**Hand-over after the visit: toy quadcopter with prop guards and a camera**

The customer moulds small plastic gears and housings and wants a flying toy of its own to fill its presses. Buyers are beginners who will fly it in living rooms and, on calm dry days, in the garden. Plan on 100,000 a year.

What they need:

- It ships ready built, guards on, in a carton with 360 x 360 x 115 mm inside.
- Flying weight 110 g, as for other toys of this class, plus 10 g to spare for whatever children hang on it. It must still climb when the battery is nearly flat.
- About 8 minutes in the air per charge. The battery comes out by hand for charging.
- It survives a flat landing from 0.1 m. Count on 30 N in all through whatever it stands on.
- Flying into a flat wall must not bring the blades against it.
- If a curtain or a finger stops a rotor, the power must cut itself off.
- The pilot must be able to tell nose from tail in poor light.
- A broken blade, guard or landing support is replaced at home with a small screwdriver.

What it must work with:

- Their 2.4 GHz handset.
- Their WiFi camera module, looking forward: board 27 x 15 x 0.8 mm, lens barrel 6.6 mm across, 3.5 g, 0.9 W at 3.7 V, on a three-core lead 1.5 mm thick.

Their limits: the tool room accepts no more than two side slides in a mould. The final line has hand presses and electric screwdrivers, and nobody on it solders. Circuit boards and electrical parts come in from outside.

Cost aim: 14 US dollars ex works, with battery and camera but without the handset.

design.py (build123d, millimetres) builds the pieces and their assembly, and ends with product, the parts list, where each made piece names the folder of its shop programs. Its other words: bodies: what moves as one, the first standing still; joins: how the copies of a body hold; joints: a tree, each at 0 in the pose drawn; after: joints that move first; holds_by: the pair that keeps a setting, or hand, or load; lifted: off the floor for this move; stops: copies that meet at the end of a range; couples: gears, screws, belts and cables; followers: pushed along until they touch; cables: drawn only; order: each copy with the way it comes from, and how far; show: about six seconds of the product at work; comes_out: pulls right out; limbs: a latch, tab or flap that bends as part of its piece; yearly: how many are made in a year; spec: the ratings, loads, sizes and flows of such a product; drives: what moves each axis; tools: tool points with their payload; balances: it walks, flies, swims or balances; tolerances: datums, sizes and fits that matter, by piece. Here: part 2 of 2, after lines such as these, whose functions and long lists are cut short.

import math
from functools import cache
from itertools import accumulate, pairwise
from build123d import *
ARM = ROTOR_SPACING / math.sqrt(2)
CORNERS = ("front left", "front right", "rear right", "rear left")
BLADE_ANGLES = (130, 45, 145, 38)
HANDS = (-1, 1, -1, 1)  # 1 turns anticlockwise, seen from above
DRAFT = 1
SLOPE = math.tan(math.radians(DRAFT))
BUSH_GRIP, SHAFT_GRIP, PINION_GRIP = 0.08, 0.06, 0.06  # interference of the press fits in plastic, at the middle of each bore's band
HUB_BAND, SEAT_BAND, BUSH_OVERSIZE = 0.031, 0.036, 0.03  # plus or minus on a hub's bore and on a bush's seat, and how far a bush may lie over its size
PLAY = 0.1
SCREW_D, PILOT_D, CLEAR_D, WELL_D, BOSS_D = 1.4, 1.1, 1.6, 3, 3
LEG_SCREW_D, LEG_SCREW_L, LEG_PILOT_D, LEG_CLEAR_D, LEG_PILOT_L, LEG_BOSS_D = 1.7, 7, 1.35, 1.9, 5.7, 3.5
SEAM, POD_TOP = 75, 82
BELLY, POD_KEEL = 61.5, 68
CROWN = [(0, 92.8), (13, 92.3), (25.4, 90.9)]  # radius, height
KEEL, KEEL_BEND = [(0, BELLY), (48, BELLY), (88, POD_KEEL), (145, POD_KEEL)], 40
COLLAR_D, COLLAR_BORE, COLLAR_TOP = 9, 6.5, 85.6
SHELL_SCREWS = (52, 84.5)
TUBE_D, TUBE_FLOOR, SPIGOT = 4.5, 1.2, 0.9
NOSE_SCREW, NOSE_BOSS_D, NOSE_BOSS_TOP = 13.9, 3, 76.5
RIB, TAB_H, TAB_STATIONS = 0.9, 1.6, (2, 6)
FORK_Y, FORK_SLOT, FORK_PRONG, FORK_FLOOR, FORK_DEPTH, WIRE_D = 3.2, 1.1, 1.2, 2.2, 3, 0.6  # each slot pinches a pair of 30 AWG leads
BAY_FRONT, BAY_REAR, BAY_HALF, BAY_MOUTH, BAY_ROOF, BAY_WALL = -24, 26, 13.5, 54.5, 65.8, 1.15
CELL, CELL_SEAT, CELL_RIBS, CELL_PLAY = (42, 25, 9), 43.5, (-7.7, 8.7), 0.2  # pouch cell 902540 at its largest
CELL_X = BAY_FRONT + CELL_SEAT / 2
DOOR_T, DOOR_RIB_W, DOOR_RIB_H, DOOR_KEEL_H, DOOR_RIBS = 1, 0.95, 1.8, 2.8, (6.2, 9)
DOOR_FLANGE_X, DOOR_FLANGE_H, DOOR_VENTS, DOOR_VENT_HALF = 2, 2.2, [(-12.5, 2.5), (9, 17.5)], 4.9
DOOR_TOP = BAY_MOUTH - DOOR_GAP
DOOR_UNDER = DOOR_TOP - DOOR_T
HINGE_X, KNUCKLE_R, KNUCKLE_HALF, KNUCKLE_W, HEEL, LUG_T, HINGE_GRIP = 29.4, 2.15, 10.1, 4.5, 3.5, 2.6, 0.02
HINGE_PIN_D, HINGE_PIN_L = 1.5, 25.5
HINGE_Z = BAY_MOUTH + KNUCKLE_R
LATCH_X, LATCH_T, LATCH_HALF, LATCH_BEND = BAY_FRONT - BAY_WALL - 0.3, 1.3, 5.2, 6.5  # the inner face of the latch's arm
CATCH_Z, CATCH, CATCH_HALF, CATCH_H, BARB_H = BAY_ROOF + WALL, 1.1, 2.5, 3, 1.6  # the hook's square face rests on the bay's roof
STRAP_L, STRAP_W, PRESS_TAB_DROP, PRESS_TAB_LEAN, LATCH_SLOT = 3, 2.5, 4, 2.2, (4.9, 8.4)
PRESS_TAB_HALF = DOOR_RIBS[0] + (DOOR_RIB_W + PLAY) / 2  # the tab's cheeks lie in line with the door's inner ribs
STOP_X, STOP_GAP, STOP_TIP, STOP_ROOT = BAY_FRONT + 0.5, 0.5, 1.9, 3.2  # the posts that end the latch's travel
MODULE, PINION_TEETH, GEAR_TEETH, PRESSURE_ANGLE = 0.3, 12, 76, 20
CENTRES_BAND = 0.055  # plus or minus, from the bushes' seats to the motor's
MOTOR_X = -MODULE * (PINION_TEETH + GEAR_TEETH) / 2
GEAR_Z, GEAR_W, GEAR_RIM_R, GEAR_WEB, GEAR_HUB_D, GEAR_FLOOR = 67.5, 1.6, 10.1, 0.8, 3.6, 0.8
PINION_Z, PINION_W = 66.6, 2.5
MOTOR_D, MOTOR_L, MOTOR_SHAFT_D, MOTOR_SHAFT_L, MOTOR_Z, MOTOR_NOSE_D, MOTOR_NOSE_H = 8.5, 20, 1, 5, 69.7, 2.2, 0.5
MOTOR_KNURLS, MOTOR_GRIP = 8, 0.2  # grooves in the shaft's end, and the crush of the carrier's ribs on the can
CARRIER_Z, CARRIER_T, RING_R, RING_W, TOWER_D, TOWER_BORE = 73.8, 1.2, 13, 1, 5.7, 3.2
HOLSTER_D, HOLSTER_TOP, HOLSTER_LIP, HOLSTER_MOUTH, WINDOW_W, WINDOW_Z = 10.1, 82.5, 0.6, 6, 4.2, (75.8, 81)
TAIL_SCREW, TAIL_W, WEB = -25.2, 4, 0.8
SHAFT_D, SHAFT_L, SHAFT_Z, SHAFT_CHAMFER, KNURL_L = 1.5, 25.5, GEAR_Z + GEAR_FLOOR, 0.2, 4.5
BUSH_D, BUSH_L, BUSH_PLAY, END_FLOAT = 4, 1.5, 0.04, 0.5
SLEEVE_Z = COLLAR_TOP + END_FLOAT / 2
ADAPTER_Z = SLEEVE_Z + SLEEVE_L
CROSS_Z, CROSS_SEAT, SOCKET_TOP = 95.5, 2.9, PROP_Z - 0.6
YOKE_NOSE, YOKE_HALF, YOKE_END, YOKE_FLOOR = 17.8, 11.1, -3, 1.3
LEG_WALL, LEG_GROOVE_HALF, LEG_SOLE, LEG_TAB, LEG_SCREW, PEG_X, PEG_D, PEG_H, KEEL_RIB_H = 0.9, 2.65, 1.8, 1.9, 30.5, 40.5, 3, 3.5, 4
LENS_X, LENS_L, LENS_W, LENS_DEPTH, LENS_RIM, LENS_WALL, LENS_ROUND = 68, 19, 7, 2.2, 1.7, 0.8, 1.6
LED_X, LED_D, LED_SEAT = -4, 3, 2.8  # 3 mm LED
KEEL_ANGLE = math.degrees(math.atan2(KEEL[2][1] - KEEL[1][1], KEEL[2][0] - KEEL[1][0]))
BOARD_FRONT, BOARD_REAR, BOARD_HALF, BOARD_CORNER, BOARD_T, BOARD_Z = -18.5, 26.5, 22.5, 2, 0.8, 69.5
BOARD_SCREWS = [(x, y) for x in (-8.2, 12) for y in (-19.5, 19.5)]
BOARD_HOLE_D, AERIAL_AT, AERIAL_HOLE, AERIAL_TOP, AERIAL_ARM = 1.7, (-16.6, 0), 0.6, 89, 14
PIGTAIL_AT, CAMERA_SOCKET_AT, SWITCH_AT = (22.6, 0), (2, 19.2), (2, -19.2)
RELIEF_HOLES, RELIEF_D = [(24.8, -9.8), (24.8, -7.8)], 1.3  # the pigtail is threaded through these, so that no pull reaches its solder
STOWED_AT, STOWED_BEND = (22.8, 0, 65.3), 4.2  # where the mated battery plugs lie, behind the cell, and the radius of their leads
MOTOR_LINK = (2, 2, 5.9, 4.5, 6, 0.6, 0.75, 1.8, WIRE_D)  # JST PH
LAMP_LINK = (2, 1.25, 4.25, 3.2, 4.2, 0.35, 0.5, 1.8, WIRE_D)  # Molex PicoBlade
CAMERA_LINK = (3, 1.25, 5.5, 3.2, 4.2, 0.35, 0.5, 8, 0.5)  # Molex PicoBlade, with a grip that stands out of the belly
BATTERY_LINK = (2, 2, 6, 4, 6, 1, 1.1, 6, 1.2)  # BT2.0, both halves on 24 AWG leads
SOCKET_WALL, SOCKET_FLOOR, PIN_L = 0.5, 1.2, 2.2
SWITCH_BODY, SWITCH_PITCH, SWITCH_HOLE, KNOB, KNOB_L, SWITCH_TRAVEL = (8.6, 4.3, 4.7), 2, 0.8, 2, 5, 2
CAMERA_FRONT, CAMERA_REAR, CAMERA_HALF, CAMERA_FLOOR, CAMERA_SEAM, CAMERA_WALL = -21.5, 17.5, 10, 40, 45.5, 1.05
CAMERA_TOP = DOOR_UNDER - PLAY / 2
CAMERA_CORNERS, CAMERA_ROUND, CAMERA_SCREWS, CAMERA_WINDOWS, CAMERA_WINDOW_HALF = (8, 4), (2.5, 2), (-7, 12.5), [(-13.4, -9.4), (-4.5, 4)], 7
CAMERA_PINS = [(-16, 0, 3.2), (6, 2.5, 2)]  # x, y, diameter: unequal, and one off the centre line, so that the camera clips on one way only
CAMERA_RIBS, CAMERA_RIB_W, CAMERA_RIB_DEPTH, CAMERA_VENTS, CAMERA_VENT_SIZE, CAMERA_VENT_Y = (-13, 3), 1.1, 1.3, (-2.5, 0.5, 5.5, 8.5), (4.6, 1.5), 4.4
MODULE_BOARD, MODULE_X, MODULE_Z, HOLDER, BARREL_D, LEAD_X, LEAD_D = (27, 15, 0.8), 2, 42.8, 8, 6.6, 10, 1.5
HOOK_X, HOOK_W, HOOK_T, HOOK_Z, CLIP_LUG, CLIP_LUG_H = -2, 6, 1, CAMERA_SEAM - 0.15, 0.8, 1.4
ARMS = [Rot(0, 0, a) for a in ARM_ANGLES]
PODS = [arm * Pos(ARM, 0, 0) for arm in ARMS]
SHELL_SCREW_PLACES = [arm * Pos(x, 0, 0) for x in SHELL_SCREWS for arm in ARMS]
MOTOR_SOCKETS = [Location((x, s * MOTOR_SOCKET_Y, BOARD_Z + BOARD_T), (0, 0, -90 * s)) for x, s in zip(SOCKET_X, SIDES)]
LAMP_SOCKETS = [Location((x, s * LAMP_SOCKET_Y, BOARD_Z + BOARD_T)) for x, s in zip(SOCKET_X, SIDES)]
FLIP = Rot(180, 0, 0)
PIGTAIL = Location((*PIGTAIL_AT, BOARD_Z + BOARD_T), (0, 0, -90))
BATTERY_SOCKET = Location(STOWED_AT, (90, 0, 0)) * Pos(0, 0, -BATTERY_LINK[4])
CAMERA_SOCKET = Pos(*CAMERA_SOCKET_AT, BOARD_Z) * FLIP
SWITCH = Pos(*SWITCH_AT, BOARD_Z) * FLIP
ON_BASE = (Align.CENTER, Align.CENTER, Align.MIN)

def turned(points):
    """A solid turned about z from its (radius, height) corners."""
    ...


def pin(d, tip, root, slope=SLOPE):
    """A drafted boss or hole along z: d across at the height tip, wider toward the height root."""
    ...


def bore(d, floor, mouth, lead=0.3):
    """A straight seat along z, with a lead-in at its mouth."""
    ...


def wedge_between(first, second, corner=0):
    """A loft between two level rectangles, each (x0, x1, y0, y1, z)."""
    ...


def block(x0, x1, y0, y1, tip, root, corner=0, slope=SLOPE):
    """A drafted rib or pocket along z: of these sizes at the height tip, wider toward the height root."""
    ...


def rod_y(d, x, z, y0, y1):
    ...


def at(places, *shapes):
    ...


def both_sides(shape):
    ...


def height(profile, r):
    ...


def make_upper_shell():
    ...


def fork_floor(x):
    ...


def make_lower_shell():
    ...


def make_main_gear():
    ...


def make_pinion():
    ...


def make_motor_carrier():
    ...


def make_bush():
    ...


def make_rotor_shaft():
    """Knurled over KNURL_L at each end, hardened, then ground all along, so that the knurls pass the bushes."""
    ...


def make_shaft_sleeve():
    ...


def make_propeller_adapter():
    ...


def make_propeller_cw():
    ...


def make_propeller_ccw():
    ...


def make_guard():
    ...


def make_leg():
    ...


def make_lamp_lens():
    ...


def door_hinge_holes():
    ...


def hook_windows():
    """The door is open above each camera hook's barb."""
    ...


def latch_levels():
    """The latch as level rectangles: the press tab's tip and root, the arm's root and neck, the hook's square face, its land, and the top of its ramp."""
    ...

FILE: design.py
def latch_stop():
    """A cheek on the side of the press tab, and the post under the door that it meets before the straps take a set."""
    (tip_x, _, _, tip_y, low), (root_x, _, _, root_y, high), *_ = latch_levels()
    tip, root, lean = (tip_y - DOOR_RIB_W, tip_y), (root_y - DOOR_RIB_W - PLAY, root_y), 0.6 * SLOPE * PRESS_TAB_DROP
    cheek = [(tip_x, STOP_X - STOP_GAP, *tip, low), (root_x, STOP_X - STOP_GAP + lean, *root, high)]
    post = [(STOP_X, STOP_X + STOP_TIP, *tip, low), *[(STOP_X - lean, STOP_X + STOP_ROOT, *root, z) for z in (high, DOOR_TOP)]]
    return [wedge_between(*pair) for levels in (cheek, post) for pair in pairwise(levels)]


def make_battery_door():
    rear, half = BAY_REAR + BAY_WALL - PLAY, BAY_HALF + BAY_WALL
    y0, y1, y2 = CAMERA_HALF + 0.25, CAMERA_HALF + CLIP_LUG + PLAY, CAMERA_HALF + CLIP_LUG + PLAY + HOOK_T
    x0, x1, front = HOOK_X - HOOK_W / 2, HOOK_X + HOOK_W / 2, BAY_FRONT - BAY_WALL
    neck, heel_top = HINGE_X - KNUCKLE_R + PLAY, HINGE_Z + KNUCKLE_R + PLAY / 2
    with BuildSketch() as knuckle:
        Polygon((neck, DOOR_UNDER), (HINGE_X + 1.5, DOOR_UNDER), (HINGE_X + HEEL, heel_top - 1), (HINGE_X + HEEL, heel_top), (neck, heel_top), align=None)
        fillet(knuckle.vertices().group_by(Axis.X)[0].sort_by(Axis.Y)[-1], KNUCKLE_R)
    with BuildPart() as door:
        with BuildSketch(Plane.XY.offset(DOOR_UNDER)):
            with Locations(((front + rear) / 2, 0)):
                RectangleRounded(rear - front, 2 * half, 1.5)
            for start, end in DOOR_VENTS:
                with Locations(((start + end) / 2, 0)):
                    RectangleRounded(end - start, 2 * DOOR_VENT_HALF, 1.5, mode=Mode.SUBTRACT)
            # Two straps are the latch's pivot and its spring
            with Locations((LATCH_X, 0)):
                RectangleRounded(2 * STRAP_L, 2 * PRESS_TAB_HALF + 2, 0.5, mode=Mode.SUBTRACT)
                with GridLocations(0, 2 * LATCH_HALF - STRAP_W - 0.4, 1, 2):
                    with Locations((-LATCH_T / 2, 0)):
                        Rectangle(STRAP_L + LATCH_T, STRAP_W, align=(Align.MIN, Align.CENTER))
            with Locations((HINGE_X, 0)):
                Rectangle(4, 2 * KNUCKLE_HALF, align=(Align.MAX, Align.CENTER))
            for x, y, d in CAMERA_PINS:
                with Locations((x, y)):
                    Circle(d / 2 + PLAY, mode=Mode.SUBTRACT)
        extrude(amount=DOOR_T)
        # Knuckles; the flat tops of their heels meet the bay's wall when the door hangs open
        with BuildSketch(Plane.XZ.offset(KNUCKLE_HALF - KNUCKLE_W), Plane.XZ.offset(-KNUCKLE_HALF)):
            add(knuckle.sketch)
        extrude(amount=KNUCKLE_W)
        add(door_hinge_holes(), mode=Mode.SUBTRACT)
        # Ribs under the cell, and keels that carry them on to the knuckles
        for y in DOOR_RIBS:
            root, tip = (y - DOOR_RIB_W / 2 - 0.05, y + DOOR_RIB_W / 2 + 0.05), (y - DOOR_RIB_W / 2, y + DOOR_RIB_W / 2)
            add(both_sides(wedge_between((BAY_FRONT + 0.6, BAY_REAR - 0.5, *root, DOOR_TOP), (BAY_FRONT + 2, BAY_REAR - 1.5, *tip, DOOR_TOP + DOOR_RIB_H))))
            add(both_sides(wedge_between((CAMERA_REAR, HINGE_X + 1.2, *root, DOOR_UNDER), (BAY_REAR - 2, HINGE_X - 0.5, *tip, DOOR_UNDER - DOOR_KEEL_H))))
        add(both_sides(wedge_between((DOOR_FLANGE_X, rear - 1.6, half - DOOR_RIB_W - PLAY, half, DOOR_UNDER), (DOOR_FLANGE_X + 8, rear - 3, half - DOOR_RIB_W - PLAY / 2, half - PLAY / 2, DOOR_UNDER - DOOR_FLANGE_H))))
        # Latch: a rocker whose square hook lies over the bay's roof. A load on the door tips the hook further in; 3 N on the tab rocks it out
        add([wedge_between(low, high) for low, high in pairwise(latch_levels()) if high[-1] > low[-1]])
        add([twin for part in latch_stop() for twin in both_sides(part)])
        # Hooks for the camera
        add(both_sides(wedge_between((x0, x1, y1 + 0.1, y2 + 0.2, DOOR_UNDER), (x0 + 0.2, x1 - 0.2, y1, y2, HOOK_Z))))
        add(both_sides(wedge_between((x0 + 0.2, x1 - 0.2, y0, y2, HOOK_Z), (x0 + 0.3, x1 - 0.3, y1 + 0.2, y2 - 0.1, HOOK_Z - BARB_H))))
        add(hook_windows(), mode=Mode.SUBTRACT)
    return door.part


def make_hinge_pin():
    """Each end has a raised straight knurl, 1.65 over its crests, which bites into its lug."""
    with BuildPart() as hinge_pin:
        Cylinder(HINGE_PIN_D / 2, HINGE_PIN_L, align=ON_BASE)
        chamfer(hinge_pin.edges().filter_by(GeomType.CIRCLE), SHAFT_CHAMFER)
    return hinge_pin.part


def camera_body(side, depth=0):
    """The camera case above (side 1) or below its seam, at a depth under the skin."""
    end = CAMERA_TOP if side > 0 else CAMERA_FLOOR
    with BuildPart() as body:
        with BuildSketch(Plane.XY.offset(CAMERA_SEAM)) as plan:
            with Locations(((CAMERA_FRONT + CAMERA_REAR) / 2, 0)):
                Rectangle(CAMERA_REAR - CAMERA_FRONT - 2 * depth, 2 * (CAMERA_HALF - depth))
            for corner, k in zip(CAMERA_CORNERS, (0, -1)):
                fillet(plan.vertices().group_by(Axis.X)[k], corner - depth)
        extrude(amount=end - CAMERA_SEAM - side * depth, taper=2 * DRAFT)
        fillet(body.faces().filter_by(Plane.XY).sort_by(Axis.Z)[-(side > 0)].edges(), CAMERA_ROUND[side > 0] - depth)
    return body.part


def camera_ports():
    """The lens's hole and the lead's, both on the seam; the halves pinch the lead's jacket."""
    return [Solid.make_cylinder(BARREL_D / 2 + PLAY, 4, Plane((CAMERA_FRONT - 1, 0, CAMERA_SEAM), z_dir=(1, 0, 0))), rod_y(LEAD_D - PLAY, LEAD_X, CAMERA_SEAM, CAMERA_HALF - 2, CAMERA_HALF + 1)]


def make_camera_top():
    screws, foot = [Pos(x, 0, 0) for x in CAMERA_SCREWS], MODULE_Z + MODULE_BOARD[2]
    x0, x1 = HOOK_X - HOOK_W / 2, HOOK_X + HOOK_W / 2
    with BuildPart() as case:
        add(camera_body(1))
        add(both_sides(wedge_between((x0, x1, CAMERA_HALF - 0.5, CAMERA_HALF + CLIP_LUG, CAMERA_SEAM), (x0, x1, CAMERA_HALF - 0.5, CAMERA_HALF - 0.1, CAMERA_SEAM + CLIP_LUG_H))))
        add([camera_body(1, CAMERA_WALL), *camera_ports()], mode=Mode.SUBTRACT)
        add(at(screws, pin(BOSS_D, foot, CAMERA_TOP - CAMERA_WALL / 2)))
        add([Pos(x, y, 0) * pin(d - 0.2, DOOR_TOP, CAMERA_TOP, 0.1) for x, y, d in CAMERA_PINS])
        add(at(screws, bore(PILOT_D, foot + 4.4, foot)), mode=Mode.SUBTRACT)
        # Warm air leaves by these windows and the door's vent
        add([block(*window, -CAMERA_WINDOW_HALF, CAMERA_WINDOW_HALF, CAMERA_TOP - CAMERA_WALL - PLAY, CAMERA_TOP, corner=1.5) for window in CAMERA_WINDOWS], mode=Mode.SUBTRACT)
    return case.part


def make_camera_bottom():
    screws = [Pos(x, 0, 0) for x in CAMERA_SCREWS]
    inner, half = CAMERA_HALF - CAMERA_WALL, CAMERA_RIB_W / 2
    with BuildPart() as room:
        add(camera_body(-1, CAMERA_WALL))
        add(at(screws, pin(TUBE_D, MODULE_Z, CAMERA_FLOOR)), mode=Mode.SUBTRACT)
        add([rib for x in CAMERA_RIBS for rib in both_sides(block(x - half, x + half, inner - CAMERA_RIB_DEPTH, CAMERA_HALF, CAMERA_SEAM, CAMERA_FLOOR))], mode=Mode.SUBTRACT)
    with BuildPart() as case:
        add(camera_body(-1))
        add([room.part, *camera_ports()], mode=Mode.SUBTRACT)
        for x in CAMERA_RIBS:
            add(both_sides(wedge_between((x - half, x + half, inner - CAMERA_RIB_DEPTH, inner - PLAY, CAMERA_SEAM), (x - half, x + half, inner - CAMERA_RIB_DEPTH, inner - 0.4, CAMERA_SEAM + TAB_H))))
        add(at(screws, pin(WELL_D - 0.1, MODULE_Z - TUBE_FLOOR, CAMERA_FLOOR), pin(CLEAR_D, MODULE_Z, CAMERA_FLOOR, 0)), mode=Mode.SUBTRACT)
        with BuildSketch(Plane.XY.offset(CAMERA_FLOOR)):
            with Locations(*[(x, s * CAMERA_VENT_Y) for x in CAMERA_VENTS for s in (-1, 1)]):
                SlotOverall(*CAMERA_VENT_SIZE, rotation=90)
        extrude(amount=CAMERA_WALL + 0.5, mode=Mode.SUBTRACT)
    return case.part


# The flight board, bare

def pin_row(poles, pitch):
    return [(pitch * (k - (poles - 1) / 2), 0, 0) for k in range(poles)]


def make_flight_board():
    rows = [(place, link[0], link[1], link[6]) for places, link in ((MOTOR_SOCKETS, MOTOR_LINK), (LAMP_SOCKETS, LAMP_LINK), ([PIGTAIL], BATTERY_LINK), ([CAMERA_SOCKET], CAMERA_LINK)) for place in places]
    with BuildPart() as board:
        with BuildSketch():
            with Locations(((BOARD_FRONT + BOARD_REAR) / 2, 0)):
                RectangleRounded(BOARD_REAR - BOARD_FRONT, 2 * BOARD_HALF, BOARD_CORNER)
            with Locations(*BOARD_SCREWS):
                Circle(BOARD_HOLE_D / 2, mode=Mode.SUBTRACT)
            with Locations(*RELIEF_HOLES):
                Circle(RELIEF_D / 2, mode=Mode.SUBTRACT)
            for place, poles, pitch, hole in rows + [(SWITCH, 3, SWITCH_PITCH, SWITCH_HOLE), (Pos(*AERIAL_AT), 1, 0, AERIAL_HOLE)]:
                with Locations(*[tuple((place * Pos(p)).position)[:2] for p in pin_row(poles, pitch)]):
                    Circle(hole / 2, mode=Mode.SUBTRACT)
        extrude(amount=BOARD_T)
    return board.part


# Bought parts

def tapping_screw(d, length):
    """A pan-head screw for plastics; its head bears on z = 0."""
    with BuildPart() as screw:
        add(turned([(0, -length), (0.1 * d, -length), (d / 2, 0.8 * d - length), (d / 2, 0), (0.95 * d, 0), (0.95 * d, 0.48 * d), (0.66 * d, 0.83 * d), (0, 0.83 * d)]))
        with Locations((0, 0, 0.83 * d)):
            for angle in (0, 90):
                Box(d, 0.22 * d, 0.8 * d, rotation=(0, 0, angle), mode=Mode.SUBTRACT)
    return screw.part


def make_aerial():
    """A quarter wave of wire, bent over under the crown."""
    x, y = AERIAL_AT
    with BuildPart() as wire:
        with BuildLine() as path:
            FilletPolyline((x, y, BOARD_Z - 0.6), (x, y, AERIAL_TOP), (x + AERIAL_ARM, y, AERIAL_TOP), radius=4)
        with BuildSketch(Plane.XY.offset(BOARD_Z - 0.6)):
            with Locations(AERIAL_AT):
                Circle(AERIAL_HOLE / 2 - PLAY / 2)
        sweep(path=path.line)
    return wire.part


def make_motor_can():
    """The face with the shaft lies on z = 0, and the brush cap is on top."""
    r, shaft = MOTOR_D / 2, MOTOR_SHAFT_D / 2 + 0.02
    return turned([(shaft, -MOTOR_NOSE_H), (MOTOR_NOSE_D / 2, -MOTOR_NOSE_H), (MOTOR_NOSE_D / 2, 0), (r - 0.3, 0), (r, 0.3), (r, MOTOR_L - 1.2), (r - 0.2, MOTOR_L - 1.2),
                   (r - 0.2, MOTOR_L), (0, MOTOR_L), (0, MOTOR_L - 1.5), (shaft, MOTOR_L - 1.5), (shaft, MOTOR_L - 3), (r - 0.4, MOTOR_L - 3), (r - 0.4, 2), (shaft, 2)])


def make_motor_armature():
    r, shaft, tip = MOTOR_D / 2 - 0.6, MOTOR_SHAFT_D / 2, -MOTOR_SHAFT_L
    with BuildPart() as armature:
        add(turned([(0, tip), (shaft, tip), (shaft, 2.1), (r, 2.1), (r, MOTOR_L - 3.1), (shaft, MOTOR_L - 3.1), (shaft, MOTOR_L - 1.6), (0, MOTOR_L - 1.6)]))
        with BuildSketch(Plane.XY.offset(PINION_Z - MOTOR_Z)):
            with PolarLocations(shaft, MOTOR_KNURLS):
                Rectangle(0.08, 0.08, rotation=45)
        extrude(amount=PINION_W, mode=Mode.SUBTRACT)
    return armature.part


def make_lamp():
    with BuildPart() as led:
        Cylinder(LED_D / 2, 5.2, align=ON_BASE)
        fillet(led.faces().sort_by(Axis.Z)[-1].edges(), LED_D / 2 - 0.05)
        Cylinder(1.9, 1, align=ON_BASE)
        with Locations((-1.25, 0, -4), (1.25, 0, -4)):
            Box(0.5, 0.5, 4, align=ON_BASE)
    return led.part


def socket(link):
    """A keyed header that stands on z = 0, its pins through the board."""
    poles, pitch, length, width, high, d, *_ = link
    with BuildPart() as header:
        Box(length, width, high, align=ON_BASE)
        with Locations((0, 0, SOCKET_FLOOR)):
            Box(length - 2 * SOCKET_WALL, width - 2 * SOCKET_WALL, high, align=ON_BASE, mode=Mode.SUBTRACT)
        with Locations((0, width / 2, high / 2)):
            Box(pitch * 0.6 + PLAY, 4 * SOCKET_WALL, high, align=ON_BASE, mode=Mode.SUBTRACT)
        with Locations(*[(x, 0, -PIN_L) for x, _, _ in pin_row(poles, pitch)]):
            Cylinder(d / 2, PIN_L + high / 2, align=ON_BASE)
    return header.part


def lead_socket(link):
    """The same housing on the end of two leads, which enter its back at z = 0."""
    with BuildPart() as housing:
        add(socket(link))
        split(bisect_by=Plane.XY)
    return housing.part


def plug(link):
    """The plug as it sits in that header."""
    poles, pitch, length, width, high, *_, head, wire = link
    with BuildPart() as housing:
        with Locations((0, 0, SOCKET_FLOOR)):
            Box(length - 2 * SOCKET_WALL + 0.04, width - 2 * SOCKET_WALL + 0.04, high - SOCKET_FLOOR, align=ON_BASE)
        chamfer(housing.faces().sort_by(Axis.Z)[0].edges(), 0.3)
        with Locations((0, width / 2 - SOCKET_WALL, high / 2 + 0.3)):
            Box(pitch * 0.6, 2 * SOCKET_WALL, high / 2 - 0.3, align=ON_BASE)
        with Locations((0, 0, high)):
            Box(length, width, head, align=ON_BASE)
        with Locations(*pin_row(poles, pitch)):
            Hole(wire / 2 + PLAY)
    return housing.part


def make_switch_body():
    with BuildPart() as body:
        Box(*SWITCH_BODY, align=ON_BASE)
        with Locations((0, 0, SWITCH_BODY[2] - 2.4)):
            Box(KNOB + SWITCH_TRAVEL + 2, KNOB + 1 + PLAY, 2, align=ON_BASE, mode=Mode.SUBTRACT)
            Box(KNOB + SWITCH_TRAVEL + PLAY, KNOB + PLAY, 3, align=ON_BASE, mode=Mode.SUBTRACT)
        with Locations(*pin_row(3, SWITCH_PITCH)):
            Cylinder(SWITCH_HOLE / 2 - PLAY, PIN_L, align=(Align.CENTER, Align.CENTER, Align.MAX))
    return body.part


def make_switch_slider():
    with BuildPart() as slider:
        with Locations((0, 0, SWITCH_BODY[2] - 2.35)):
            Box(KNOB + 2, KNOB + 1, 1.9, align=ON_BASE)
            Box(KNOB, KNOB, KNOB_L + 2.35, align=ON_BASE)
    return slider.part


def make_battery():
    with BuildPart() as cell:
        Box(*CELL, align=ON_BASE)
        fillet(cell.edges().filter_by(Axis.X), 1.5)
    return cell.part


def make_camera_module():
    front = MODULE_X - MODULE_BOARD[0] / 2
    with BuildPart() as module:
        with Locations((MODULE_X, 0, MODULE_Z)):
            Box(*MODULE_BOARD, align=ON_BASE)
            Box(11, 12, 2.6, align=ON_BASE)  # shield over processor and radio
        with Locations((MODULE_X, -MODULE_BOARD[1] / 2 + 0.9, MODULE_Z + 1.4)):
            Cylinder(0.8, MODULE_BOARD[0] - 8, rotation=(0, 90, 0))  # sleeve aerial
        with Locations((LEAD_X, MODULE_BOARD[1] / 2 - 1.6, MODULE_Z)):
            Box(3.6, 3, 3.8, align=ON_BASE)  # the lead's terminal
        with Locations((front - 2, 0, CAMERA_SEAM)):
            Box(5, HOLDER, HOLDER)
        with BuildSketch(Plane.YZ.offset(front)):
            with Locations((0, CAMERA_SEAM)):
                Circle(BARREL_D / 2)
        extrude(amount=CAMERA_FRONT - 1 - front)
        with Locations((CAMERA_FRONT - 1, 0, CAMERA_SEAM)):
            Cylinder(BARREL_D / 2 - 1.2, 1.2, rotation=(0, 90, 0), mode=Mode.SUBTRACT)
        with Locations(*[(x, 0, MODULE_Z) for x in CAMERA_SCREWS]):
            Cylinder(BOARD_HOLE_D / 2, 4, mode=Mode.SUBTRACT)
    return module.part


HUBS = [Location(pod.position, (0, 0, angle)) for pod, angle in zip(PODS, BLADE_ANGLES)]
MOTORS = [pod * Pos(MOTOR_X, 0, MOTOR_Z) for pod in PODS]
LENSES = [arm * Location((LENS_X, 0, height(KEEL, LENS_X)), (0, -KEEL_ANGLE, 0)) for arm in ARMS]
LAMPS = [lens * Pos(LED_X, 0, LED_SEAT + 1) * FLIP for lens in LENSES]
BATTERY = Pos(CELL_X, 0, DOOR_TOP + DOOR_RIB_H)

if __name__ == "__main__":
    short_screw, long_screw = tapping_screw(SCREW_D, 4), tapping_screw(SCREW_D, 5)
    assembly = Compound(children=[
        make_upper_shell(),  # Upper shell-1
        make_lower_shell(),  # Lower shell-1
        *at(PODS, make_guard()),  # Guard
        *at(ARMS, make_leg()),  # Leg
        *at(HUBS[::2], make_propeller_cw()),  # Propeller CW
        *at(HUBS[1::2], make_propeller_ccw()),  # Propeller CCW
        *at(HUBS, make_propeller_adapter()),  # Propeller adapter
        *at(PODS, make_motor_carrier()),  # Motor carrier
        *at([pod * Pos(0, 0, z) for z in (CARRIER_Z, COLLAR_TOP - BUSH_L) for pod in PODS], make_bush()),  # Bush
        *at([pod * Pos(0, 0, SHAFT_Z) for pod in PODS], make_rotor_shaft()),  # Rotor shaft
        *at([pod * Pos(0, 0, SLEEVE_Z) for pod in PODS], make_shaft_sleeve()),  # Shaft sleeve
        *at([pod * Pos(0, 0, GEAR_Z) for pod in PODS], make_main_gear()),  # Main gear
        *at([pod * Location((MOTOR_X, 0, PINION_Z), (0, 0, 180 / PINION_TEETH)) for pod in PODS], make_pinion()),  # Pinion
        *at(MOTORS, make_motor_can()),  # Motor can
        *at(MOTORS, make_motor_armature()),  # Motor armature
        *at(LENSES[:2], make_lamp_lens()),  # Front lens
        *at(LENSES[2:], make_lamp_lens()),  # Rear lens
        *at(LAMPS[:2], make_lamp()),  # Front lamp
        *at(LAMPS[2:], make_lamp()),  # Rear lamp
        Pos(0, 0, BOARD_Z) * make_flight_board(),  # Flight board-1
        *at(MOTOR_SOCKETS, socket(MOTOR_LINK)),  # Motor socket
        *at(MOTOR_SOCKETS, plug(MOTOR_LINK)),  # Motor plug
        *at(LAMP_SOCKETS, socket(LAMP_LINK)),  # Lamp socket
        *at(LAMP_SOCKETS, plug(LAMP_LINK)),  # Lamp plug
        BATTERY_SOCKET * lead_socket(BATTERY_LINK),  # Battery socket-1
        BATTERY_SOCKET * plug(BATTERY_LINK),  # Battery plug-1
        CAMERA_SOCKET * socket(CAMERA_LINK),  # Camera socket-1
        CAMERA_SOCKET * plug(CAMERA_LINK),  # Camera plug-1
        make_aerial(),  # Aerial-1
        SWITCH * make_switch_body(),  # Switch body-1
        SWITCH * Pos(-SWITCH_TRAVEL / 2, 0, 0) * make_switch_slider(),  # Switch slider-1
        BATTERY * make_battery(),  # Battery-1
        make_battery_door(),  # Battery door-1
        Location((HINGE_X, HINGE_PIN_L / 2, HINGE_Z), (90, 0, 0)) * make_hinge_pin(),  # Hinge pin-1
        make_camera_top(),  # Camera top-1
        make_camera_bottom(),  # Camera bottom-1
        make_camera_module(),  # Camera module-1
        *at([place * Pos(0, 0, SEAM - TUBE_FLOOR) * FLIP for place in SHELL_SCREW_PLACES], long_screw),  # Shell screw
        *at([Pos(x, 0, MODULE_Z - TUBE_FLOOR) * FLIP for x in CAMERA_SCREWS], long_screw),  # Camera screw
        *at([pod * Pos(NOSE_SCREW, 0, POD_TOP + YOKE_FLOOR) for pod in PODS], tapping_screw(SCREW_D, 10)),  # Guard screw
        *at([pod * Pos(TAIL_SCREW, 0, CARRIER_Z + CARRIER_T) for pod in PODS], long_screw),  # Carrier screw
        *at([arm * Pos(LEG_SCREW, 0, BELLY - LEG_TAB) * FLIP for arm in ARMS], tapping_screw(LEG_SCREW_D, LEG_SCREW_L)),  # Leg screw
        *at([Pos(x, y, BOARD_Z + BOARD_T) for x, y in BOARD_SCREWS], short_screw),  # Board screw
        *at([hub * Location((0, CROSS_SEAT, CROSS_Z), (-90, 0, 0)) for hub in HUBS], short_screw),  # Propeller screw
    ])


# Supply: one 3.7 V lithium cell with its protection board, about 4.5 A at hover and 8.3 A in bursts, by a 9 A plug and a pigtail to J1 and the 8 A fuse F1.
#   VBAT  3.7 V, 8.3 A: behind the main MOSFET Q5, which the slide switch opens and shuts. It feeds motors, lamps and camera.
#   +2V5  2.5 V, 40 mA: from the regulator U4. It feeds the controller U1, the motion sensor U2 and the radio U3, all on the board.
# Motors 1 to 4: 2 A peak each, pulsed by the power MOSFETs Q1 to Q4, by J2 to J5 (2 A) and two leads through each arm.
#   They return through the shunt R16. A blocked rotor draws five times its running current; U1 reads that, and cuts all four within 0.2 s.
#   U1 also holds the four to 8 A together for 3 s at most, and then to 6 A.
# Lamps 1 to 4: 15 mA each, from Q6 through a resistor each, by J6 to J9 and two leads through each arm.
# Camera: 250 mA from VBAT through its own 0.5 A fuse F2, and a trigger from U1, by J10 (1 A) and a three-core lead. The aerial is a wire on J11.
# There are no brakes, encoders, fans or stop button: the slide switch cuts all drives.

def spot(place, *point):
    return [round(v, 2) for v in (place * Pos(*point)).position]


def lead(d, colour, points, bodies=None):
    """A wire through these points, heading at each from the one before to the one after."""
    ways = [(Vector(*points[min(k + 1, len(points) - 1)]) - Vector(*points[max(k - 1, 0)])).normalized() for k in range(len(points))]
    return {"d": d, "finish": f"{colour} plastic", "through": [[body, p, [round(v, 3) for v in w]] for body, p, w in zip(bodies or ["frame"] * len(points), points, ways)]}


def plug_end(place, link, pole, rise):
    """The first points of a lead: its contact, the plug's back, and straight on from there."""
    x, top = pin_row(*link[:2])[pole][0], link[4] + link[7]
    return [spot(place, x, 0, z) for z in (link[4] / 2, top, top + rise)]


def bend(centre, start, toward, angle):
    """Points on an arc about centre, from the end of the radius start, and turning toward that direction."""
    start = Vector(start)
    across = Vector(toward).normalized() * start.length
    return [spot(Pos(Vector(centre) + start * math.cos(math.radians(a)) + across * math.sin(math.radians(a)))) for a in range(0, angle + 1, 30)]


def motor_side(k):
    return 1 if (ARMS[k].inverse() * MOTOR_SOCKETS[k]).position.Y > 0 else -1


def through_fork(x, side, pole):
    return [(x + step, side * (FORK_Y + (pole - 0.5) * (FORK_SLOT - WIRE_D)), fork_floor(x) + FORK_DEPTH / 2) for step in (-1, 1)]


def from_board(k, socket_place, link, pole, points):
    """A lead that rises from its plug and arches over into arm k, where it follows these points."""
    points = [spot(ARMS[k], *p) for p in points]
    start = plug_end(socket_place, link, pole, 0.5)
    way = Vector(points[0][0] - start[-1][0], points[0][1] - start[-1][1]).normalized() * 4 * WIRE_D
    return start[:-1] + bend(Vector(start[-1]) + way, -way, (0, 0, 1), 120) + points


def motor_lead(k, pole):
    """Through both forks, outside the lens's hook, up behind the motor, and over into the end of its cap."""
    side, (inner, outer), radius = motor_side(k), SHELL_SCREWS, 3 * WIRE_D
    y = lambda mean: side * (mean + (pole - 0.5) * WIRE_D)
    arm = [(inner - 9, y(FORK_Y), 69), *through_fork(inner, side, pole), (LENS_X, y(6.3), 70), *through_fork(outer, side, pole), (outer + 5.5, y(3.6), 75), (outer + 10, y(2.8), 80.5)]
    over = bend((ARM + MOTOR_X - MOTOR_D / 2 + 1, side * (2 * pole - 1) * 0.8, MOTOR_Z + MOTOR_L), (-radius, 0, 0), (0, 0, 1), 180)
    rise = (over[0][0] - 0.2, side * (pole * 1.4 - 0.3), HOLSTER_TOP + 3.5)
    return lead(WIRE_D, (("red", "blue"), ("white", "black"))[HANDS[k] > 0][pole], from_board(k, MOTOR_SOCKETS[k], MOTOR_LINK, pole, [*arm, rise, *over]))


def lamp_lead(k, pole):
    side, inner = -motor_side(k), SHELL_SCREWS[0]
    leg = (ARMS[k].inverse() * LAMPS[k] * Pos(2.5 * pole - 1.25, 0, -4)).position
    over = bend(leg + Vector(-2.2, 0, pole), (-2.2, 0, 0), (0, 0, 1), 180)[1:]
    arm = [(inner - 9, side * (FORK_Y + (pole - 0.5) * WIRE_D), 69), *through_fork(inner, side, pole), (inner + 4.5 + pole, side * (2.3 + pole * 0.6), 69), *over]
    return lead(WIRE_D, ("red", "black")[pole], from_board(k, LAMP_SOCKETS[k], LAMP_LINK, pole, arm + [tuple(leg)] * pole))


def stowed_loop(pole, side):
    """A half turn of lead from under the stowed plugs up into the socket (side 1) or the plug."""
    x, _, z = STOWED_AT
    return bend((x + BATTERY_LINK[1] * (0.5 - pole), side * BATTERY_LINK[4], z - STOWED_BEND), (0, 0, -STOWED_BEND), (0, side, 0), 180)


def pigtail(pole):
    """Soldered from above and threaded down through the board; its slack lets the socket hang 20 below the bay's mouth."""
    solder, hole = (PIGTAIL * Pos(pin_row(*BATTERY_LINK[:2])[pole])).position, Vector(*RELIEF_HOLES[pole], BOARD_Z + BOARD_T)
    arch = bend((solder + hole) / 2, (solder - hole) / 2, (0, 0, 1), 180)
    down = bend((hole.X, hole.Y + STOWED_BEND, STOWED_AT[2] - STOWED_BEND + pole * 1.4), (0, -STOWED_BEND, 0), (0, 0, -1), 90)
    fixed, free = [spot(Pos(solder), 0, 0, -BOARD_T), *arch, spot(Pos(hole), 0, 0, -2)], down + stowed_loop(pole, 1)
    return lead(BATTERY_LINK[-1], ("red", "black")[pole], fixed + free, ["frame"] * len(fixed) + ["cell"] * len(free))


def battery_lead(pole):
    points = stowed_loop(pole, -1)[::-1] + [[CELL_X + CELL[0] / 2, 3 - 4 * pole, STOWED_AT[2] - 2 * STOWED_BEND + 2.6 - 2 * pole]]
    return lead(BATTERY_LINK[-1], ("red", "black")[pole], points, ["cell"] * len(points))


# The camera's lead hangs in a loop that is long enough for the open door.
camera_loop = [[-3, 21.5, 50], [-9, 24, 44], [-6, 25, 37], [3, 24, 38], [LEAD_X - 0.5, 19, 43.5]]
camera_entry = [[LEAD_X, y, CAMERA_SEAM] for y in (CAMERA_HALF + 3, CAMERA_HALF, MODULE_BOARD[1] / 2 - 0.1)]
camera_lead = lead(LEAD_D, "red", plug_end(CAMERA_SOCKET, CAMERA_LINK, 1, 2)[1:] + camera_loop + camera_entry, ["frame"] * 4 + ["door"] * 6)

FOUR = range(1, 5)
each = lambda name, count=4: [f"{name}-{k}" for k in range(1, count + 1)]
PROPELLERS = ["Propeller CW-1", "Propeller CCW-1", "Propeller CW-2", "Propeller CCW-2"]
LENS_NAMES, LAMP_NAMES = (each(f"Front {part}", 2) + each(f"Rear {part}", 2) for part in ("lens", "lamp"))
SOCKETS = each("Motor socket") + each("Lamp socket") + ["Camera socket-1"]
UP, DOWN = [0, 0, 1], [0, 0, -1]
RATIO = GEAR_TEETH / PINION_TEETH
MOTOR = "coreless brushed motor 8520, 3.7 V, 15000 rpm/V, 0.45 ohm, 1.5 A rated, 2 A peak, knurled shaft 1 x 5"
SLIDE_SWITCH = "slide switch SPDT, 2 mm pitch, 0.1 A"


def put(copies, way=UP, travel=30):
    return {"put": [copies] if isinstance(copies, str) else copies, "from": way, "travel": travel}


def heading(place, *way):
    return [round(v, 4) for v in (place * Pos(*way)).position - place.position]


def drive_steps(k):
    spindle = {"group": f"spindle {k}", "steps": [{"put": [f"Main gear-{k}"]}, put(f"Rotor shaft-{k}", UP, 10)]}
    motor = {"group": f"motor {k}", "steps": [{"put": [f"Motor can-{k}", f"Motor armature-{k}"]}, put(f"Pinion-{k}", DOWN, 6)]}
    drive = {"group": f"drive {k}", "steps": [{"put": [f"Motor carrier-{k}"]}, put(f"Bush-{k}", DOWN, 8), put(f"Bush-{k + 4}", UP, 8), put(f"@spindle {k}", DOWN, 28),
                                              put(f"Shaft sleeve-{k}", UP, 10), put(f"Propeller adapter-{k}", UP, 8), put(f"@motor {k}", UP, 25)]}
    return [spindle, motor, drive, put(f"@drive {k}"), put(f"Carrier screw-{k}")]


def lamp_steps(k):
    way = heading(LENSES[k], 0, 0, 1)
    return [{"group": f"lamp {k + 1}", "steps": [{"put": [LENS_NAMES[k]]}, put(LAMP_NAMES[k], way, 8)]}, put(f"@lamp {k + 1}", way, 20)]


def made(folder, material, finish="white plastic"):
    return {"folder": folder, "material": material, "finish": finish}


def bought(name, finish, material, grams):
    return {"bought": name, "finish": finish, "material": material, "grams": grams}


def press_bores(d, band, *heights):
    return {"features": [{"at": [d / 2, 0, z], "size": [-band, band]} for z in heights]}


product = {
    "name": "Toy camera quadcopter with rotor guards",
    "yearly": 100000,
    "pieces": {
        "Upper shell": made("upper_shell", "ABS"),
        "Lower shell": made("lower_shell", "ABS"),
        "Guard": made("guard", "PP"),
        "Leg": made("leg", "PP"),
        "Propeller CW": made("propeller_cw", "PP"),
        "Propeller CCW": made("propeller_ccw", "PP"),
        "Propeller adapter": made("propeller_adapter", "acetal (POM)"),
        "Motor carrier": made("motor_carrier", "PA6"),
        "Bush": made("bush", "sintered bronze", "bronze"),
        "Rotor shaft": made("rotor_shaft", "stainless steel 420", "stainless steel"),
        "Hinge pin": made("hinge_pin", "stainless steel 420", "stainless steel"),
        "Shaft sleeve": made("shaft_sleeve", "stainless steel 304", "stainless steel"),

        "Main gear": made("main_gear", "acetal (POM)"),
        "Pinion": made("pinion", "PA6"),
        "Front lens": made("lamp_lens", "PS", "#f08a3c plastic"),
        "Rear lens": made("lamp_lens", "PS", "#4cb8e0 plastic"),
        "Flight board": made("flight_board", "FR4", "green plastic"),
        "Battery door": made("battery_door", "ABS"),
        "Camera top": made("camera_top", "ABS"),
        "Camera bottom": made("camera_bottom", "ABS"),
        "Motor can": bought(MOTOR, "nickel steel", "steel", 4.1),
        "Motor armature": bought(MOTOR, "copper", "copper", 0.8),
        "Front lamp": {"bought": "LED 3", "finish": "orange plastic"},
        "Rear lamp": {"bought": "LED 3", "finish": "blue plastic"},
        "Motor socket": bought("JST PH header, 2 poles, 2 A", "white plastic", "PA6", 0.1),
        "Motor plug": bought("JST PH plug, 2 poles, 2 A", "white plastic", "PA6", 0.1),
        "Lamp socket": bought("PicoBlade header, 2 poles, 1 A", "white plastic", "PA6", 0.05),
        "Lamp plug": bought("PicoBlade plug, 2 poles, 1 A", "white plastic", "PA6", 0.05),
        "Battery socket": bought("BT2.0 socket for leads, 2 poles, 9 A", "white plastic", "PA6", 0.25),
        "Battery plug": bought("BT2.0 plug, 2 poles, 9 A", "white plastic", "PA6", 0.25),
        "Camera socket": bought("PicoBlade header, 3 poles, 1 A", "white plastic", "PA6", 0.07),
        "Camera plug": bought("PicoBlade plug, 3 poles, 1 A, with moulded grip", "white plastic", "PA6", 0.17),
        "Switch body": bought(SLIDE_SWITCH, "nickel steel", "steel", 0.35),
        "Switch slider": bought(SLIDE_SWITCH, "black plastic", "PA6", 0.05),
        "Battery": bought("lithium polymer cell 902540, 3.7 V 750 mAh 25C, with protection board that has its own thermistor", "aluminium", "aluminium", 19.5),
        "Camera module": bought("WiFi camera module, VGA, 3.7 V 0.9 W, with lens and aerial", "black plastic", "FR4", 3.5),
        "Aerial": bought("aerial wire 0.5 x 33, tinned copper", "nickel steel", "copper", 0.06),
        "Shell screw": {"bought": "TAPPING 1.4x5"},
        "Camera screw": {"bought": "TAPPING 1.4x5"},
        "Guard screw": {"bought": "TAPPING 1.4x10"},
        "Carrier screw": {"bought": "TAPPING 1.4x5"},
        "Leg screw": {"bought": "TAPPING 1.7x7"},
        "Board screw": {"bought": "TAPPING 1.4x4"},
        "Propeller screw": {"bought": "TAPPING 1.4x4"},
    },
    "bodies": {
        "frame": ["Lower shell-1", "Upper shell-1"],
        **{f"{c} rotor": [PROPELLERS[k - 1], *[f"{n}-{k}" for n in ("Rotor shaft", "Main gear", "Shaft sleeve", "Propeller adapter", "Propeller screw")]] for k, c in zip(FOUR, CORNERS)},
        **{f"{c} armature": [f"Motor armature-{k}", f"Pinion-{k}"] for k, c in zip(FOUR, CORNERS)},
        "door": ["Battery door-1", "Camera top-1", "Camera bottom-1", "Camera module-1", *each("Camera screw", 2)],
        "cell": ["Battery-1", "Battery plug-1", "Battery socket-1"],
        "slider": ["Switch slider-1"],
    },
    "joins": [
        *[[f"{a}-{k}", f"{b}-{k}", "press"] for k in FOUR for a, b in (("Rotor shaft", "Main gear"), ("Rotor shaft", "Propeller adapter"), ("Motor armature", "Pinion"), ("Motor can", "Motor carrier"))],
        *[[f"Bush-{k + j}", f"Motor carrier-{k}", "press"] for k in FOUR for j in (0, 4)],
        *[[lamp, lens, "glue"] for lamp, lens in zip(LAMP_NAMES, LENS_NAMES)],
        *[[lens, "Lower shell-1", "snap"] for lens in LENS_NAMES],
        *[[name, "Flight board-1", "solder"] for name in SOCKETS + ["Switch body-1", "Aerial-1"]],
        *[[name.replace("socket", "plug"), name, "press"] for name in SOCKETS + ["Battery socket-1"]],  # a plug holds by its contacts and a small detent, and pulls out by hand
        ["Hinge pin-1", "Lower shell-1", "press"],
        ["Camera top-1", "Battery door-1", "snap"],
    ],
    "tolerances": {
        "Main gear": press_bores(SHAFT_D - SHAFT_GRIP, HUB_BAND, GEAR_FLOOR + KNURL_L / 2),
        "Propeller adapter": press_bores(SHAFT_D - SHAFT_GRIP, HUB_BAND, ADAPTER_Z + KNURL_L / 2),
        "Pinion": press_bores(MOTOR_SHAFT_D - PINION_GRIP, HUB_BAND, PINION_W / 2),
        "Motor carrier": {"features": [*press_bores(BUSH_D - BUSH_GRIP, SEAT_BAND, CARRIER_Z + BUSH_L / 2, COLLAR_TOP - BUSH_L / 2)["features"],
                                       {"at": [MOTOR_X, 0, CARRIER_Z], "d": MOTOR_D + 0.3, "position": 2 * CENTRES_BAND}]},
        "Bush": {"features": [{"at": [BUSH_D / 2, 0, BUSH_L / 2], "size": [0, BUSH_OVERSIZE]}]},
    },
    "joints": [
        *[{"name": f"{c} rotor", "type": "hinge", "on": "frame", "moves": f"{c} rotor", "at": spot(pod, 0, 0, COLLAR_TOP - BUSH_L / 2), "axis": [0, 0, hand]} for c, pod, hand in zip(CORNERS, PODS, HANDS)],
        *[{"name": f"{c} motor", "type": "hinge", "on": "frame", "moves": f"{c} armature", "at": spot(motor, 0, 0, 1), "axis": [0, 0, hand]} for c, motor, hand in zip(CORNERS, MOTORS, HANDS)],
        {"name": "door", "type": "hinge", "on": "frame", "moves": "door", "at": [HINGE_X, 0, HINGE_Z], "axis": [0, -1, 0], "range": [0, 90], "after": {"latch": LATCH_BEND},
         "holds_by": ["latch", "Lower shell-1"], "lifted": True},
        {"name": "cell", "type": "slide", "on": "frame", "moves": "cell", "at": spot(BATTERY, 0, 0, CELL[2] / 2), "axis": DOWN, "range": [0, 12], "comes_out": True, "lifted": True},
        {"name": "switch", "type": "slide", "on": "frame", "moves": "slider", "at": [*SWITCH_AT, BELLY], "axis": [1, 0, 0], "range": [0, SWITCH_TRAVEL], "holds_by": ["Switch slider-1", "Switch body-1"]},
    ],
    "followers": [{"joint": "cell", "between": ["Battery-1", "Battery door-1"], "toward": 1}],  # the cell only lies on the door, and comes out as that opens
    "limbs": [{"name": "latch", "of": "Battery door-1", "box": [[LATCH_X - LATCH_T - PRESS_TAB_LEAN - 1, -PRESS_TAB_HALF - 0.3, DOOR_UNDER - PRESS_TAB_DROP - 1], [LATCH_X + STRAP_L / 2, PRESS_TAB_HALF + 0.3, CATCH_Z + CATCH_H + 1]],
               "at": [LATCH_X + STRAP_L / 2, 0, DOOR_UNDER + DOOR_T / 2], "axis": [0, -1, 0], "range": [0, LATCH_BEND]}],
    "stops": [{"joint": "door", "at": 90, "between": ["Battery door-1", "Lower shell-1"]},
              {"joint": "latch", "at": LATCH_BEND, "between": ["latch", "Battery door-1"]},
              *[{"joint": "switch", "at": end, "between": ["Switch slider-1", "Switch body-1"]} for end in (0, SWITCH_TRAVEL)]],
    "couples": [{"follows": f"{c} motor", "drive": f"{c} rotor", "ratio": -RATIO, "between": [f"Pinion-{k}", f"Main gear-{k}"]} for k, c in zip(FOUR, CORNERS)],
    # The motor gives 0.64 mN m/A above 0.2 A idle, through 6.33 to 1 at 85 %; it runs free at 55500 rpm on 3.7 V.
    # Hover takes 3.6 mN m at 4750 rpm (2.6 V, 1.2 A), and 3.9 with the payload. At peak, 6100 rpm, the four rotors lift 225 g; on a cell sagged to 3.2 V, 195 g.
    "drives": [{"joint": f"{c} rotor", "by": [f"Motor can-{k}", f"Motor armature-{k}"], "rated": 0.0044, "peak": 0.0061, "speed": 36600, "brake": False} for k, c in zip(FOUR, CORNERS)],
    "tools": [{"on": "Camera bottom-1", "at": [CAMERA_FRONT, 0, CAMERA_SEAM], "payload_kg": 0.01}],
    "balances": True,
    "cables": [*[wire(k, pole) for wire in (motor_lead, lamp_lead) for k in range(4) for pole in (0, 1)], *[wire(pole) for wire in (pigtail, battery_lead) for pole in (0, 1)], camera_lead],
    "order": [
        {"put": ["Lower shell-1"]},
        *[step for k in range(4) for step in lamp_steps(k)],
        *[step for k in FOUR for step in drive_steps(k)],
        {"group": "board", "steps": [{"put": ["Flight board-1"]}, put(SOCKETS[:8] + ["Aerial-1"], UP, 8), put(SOCKETS[8:], DOWN, 8), put(["Switch body-1", "Switch slider-1"], DOWN, 8)]},
        put("@board"), put(each("Board screw")), put(each("Motor plug") + each("Lamp plug")),
        put("Upper shell-1"), put(each("Shell screw", len(SHELL_SCREW_PLACES)), DOWN),
        put(each("Guard")), put(each("Guard screw")),
        put(PROPELLERS, UP, 15), *[put(f"Propeller screw-{k}", heading(hub, 0, 1, 0), 8) for k, hub in zip(FOUR, HUBS)],
        # The plugs are mated outside the bay, on their leads, and tucked in behind the cell
        {"group": "battery plugs", "steps": [{"put": ["Battery socket-1"]}, put("Battery plug-1", [0, -1, 0], 8)]},
        put("Battery-1", DOWN), put("@battery plugs", DOWN),
        put("Battery door-1", DOWN, 20), put("Hinge pin-1", [0, 1, 0], 30),
        put(each("Leg"), DOWN), put(each("Leg screw"), DOWN, 10),
        {"group": "camera", "steps": [{"put": ["Camera bottom-1"]}, put("Camera module-1", UP, 12), put("Camera top-1", UP, 12), put(each("Camera screw", 2), DOWN, 12)]},
        put("@camera", DOWN, 15), put("Camera plug-1", DOWN, 12),
    ],
    "show": [{"light": True, "seconds": 0.5},
             {"move": {f"{c} rotor": 360 for c in CORNERS}, "seconds": 1.5},
             {"move": {f"{c} rotor": 1800 for c in CORNERS}, "seconds": 2, "steady": True},
             {"move": {f"{c} rotor": 3240 + 360 * hand for c, hand in zip(CORNERS, HANDS)}, "seconds": 2, "steady": True}],
    "spec": {"grams": 110, "size": [324, 324, 101], "volts": 3.7, "watts": 16.5, "run_hours": 0.135,
             "loads": [{"on": "Upper shell-1", "newtons": 30, "way": DOWN, "at": [0, 0, CROWN[0][1]]},  # a landing from about 0.1 m, at 23 times its weight
                       {"on": "Battery door-1", "newtons": 8, "way": DOWN, "at": [CELL_X, DOOR_RIBS[0], DOOR_TOP + DOOR_RIB_H]}]},  # cell and camera in that landing
}
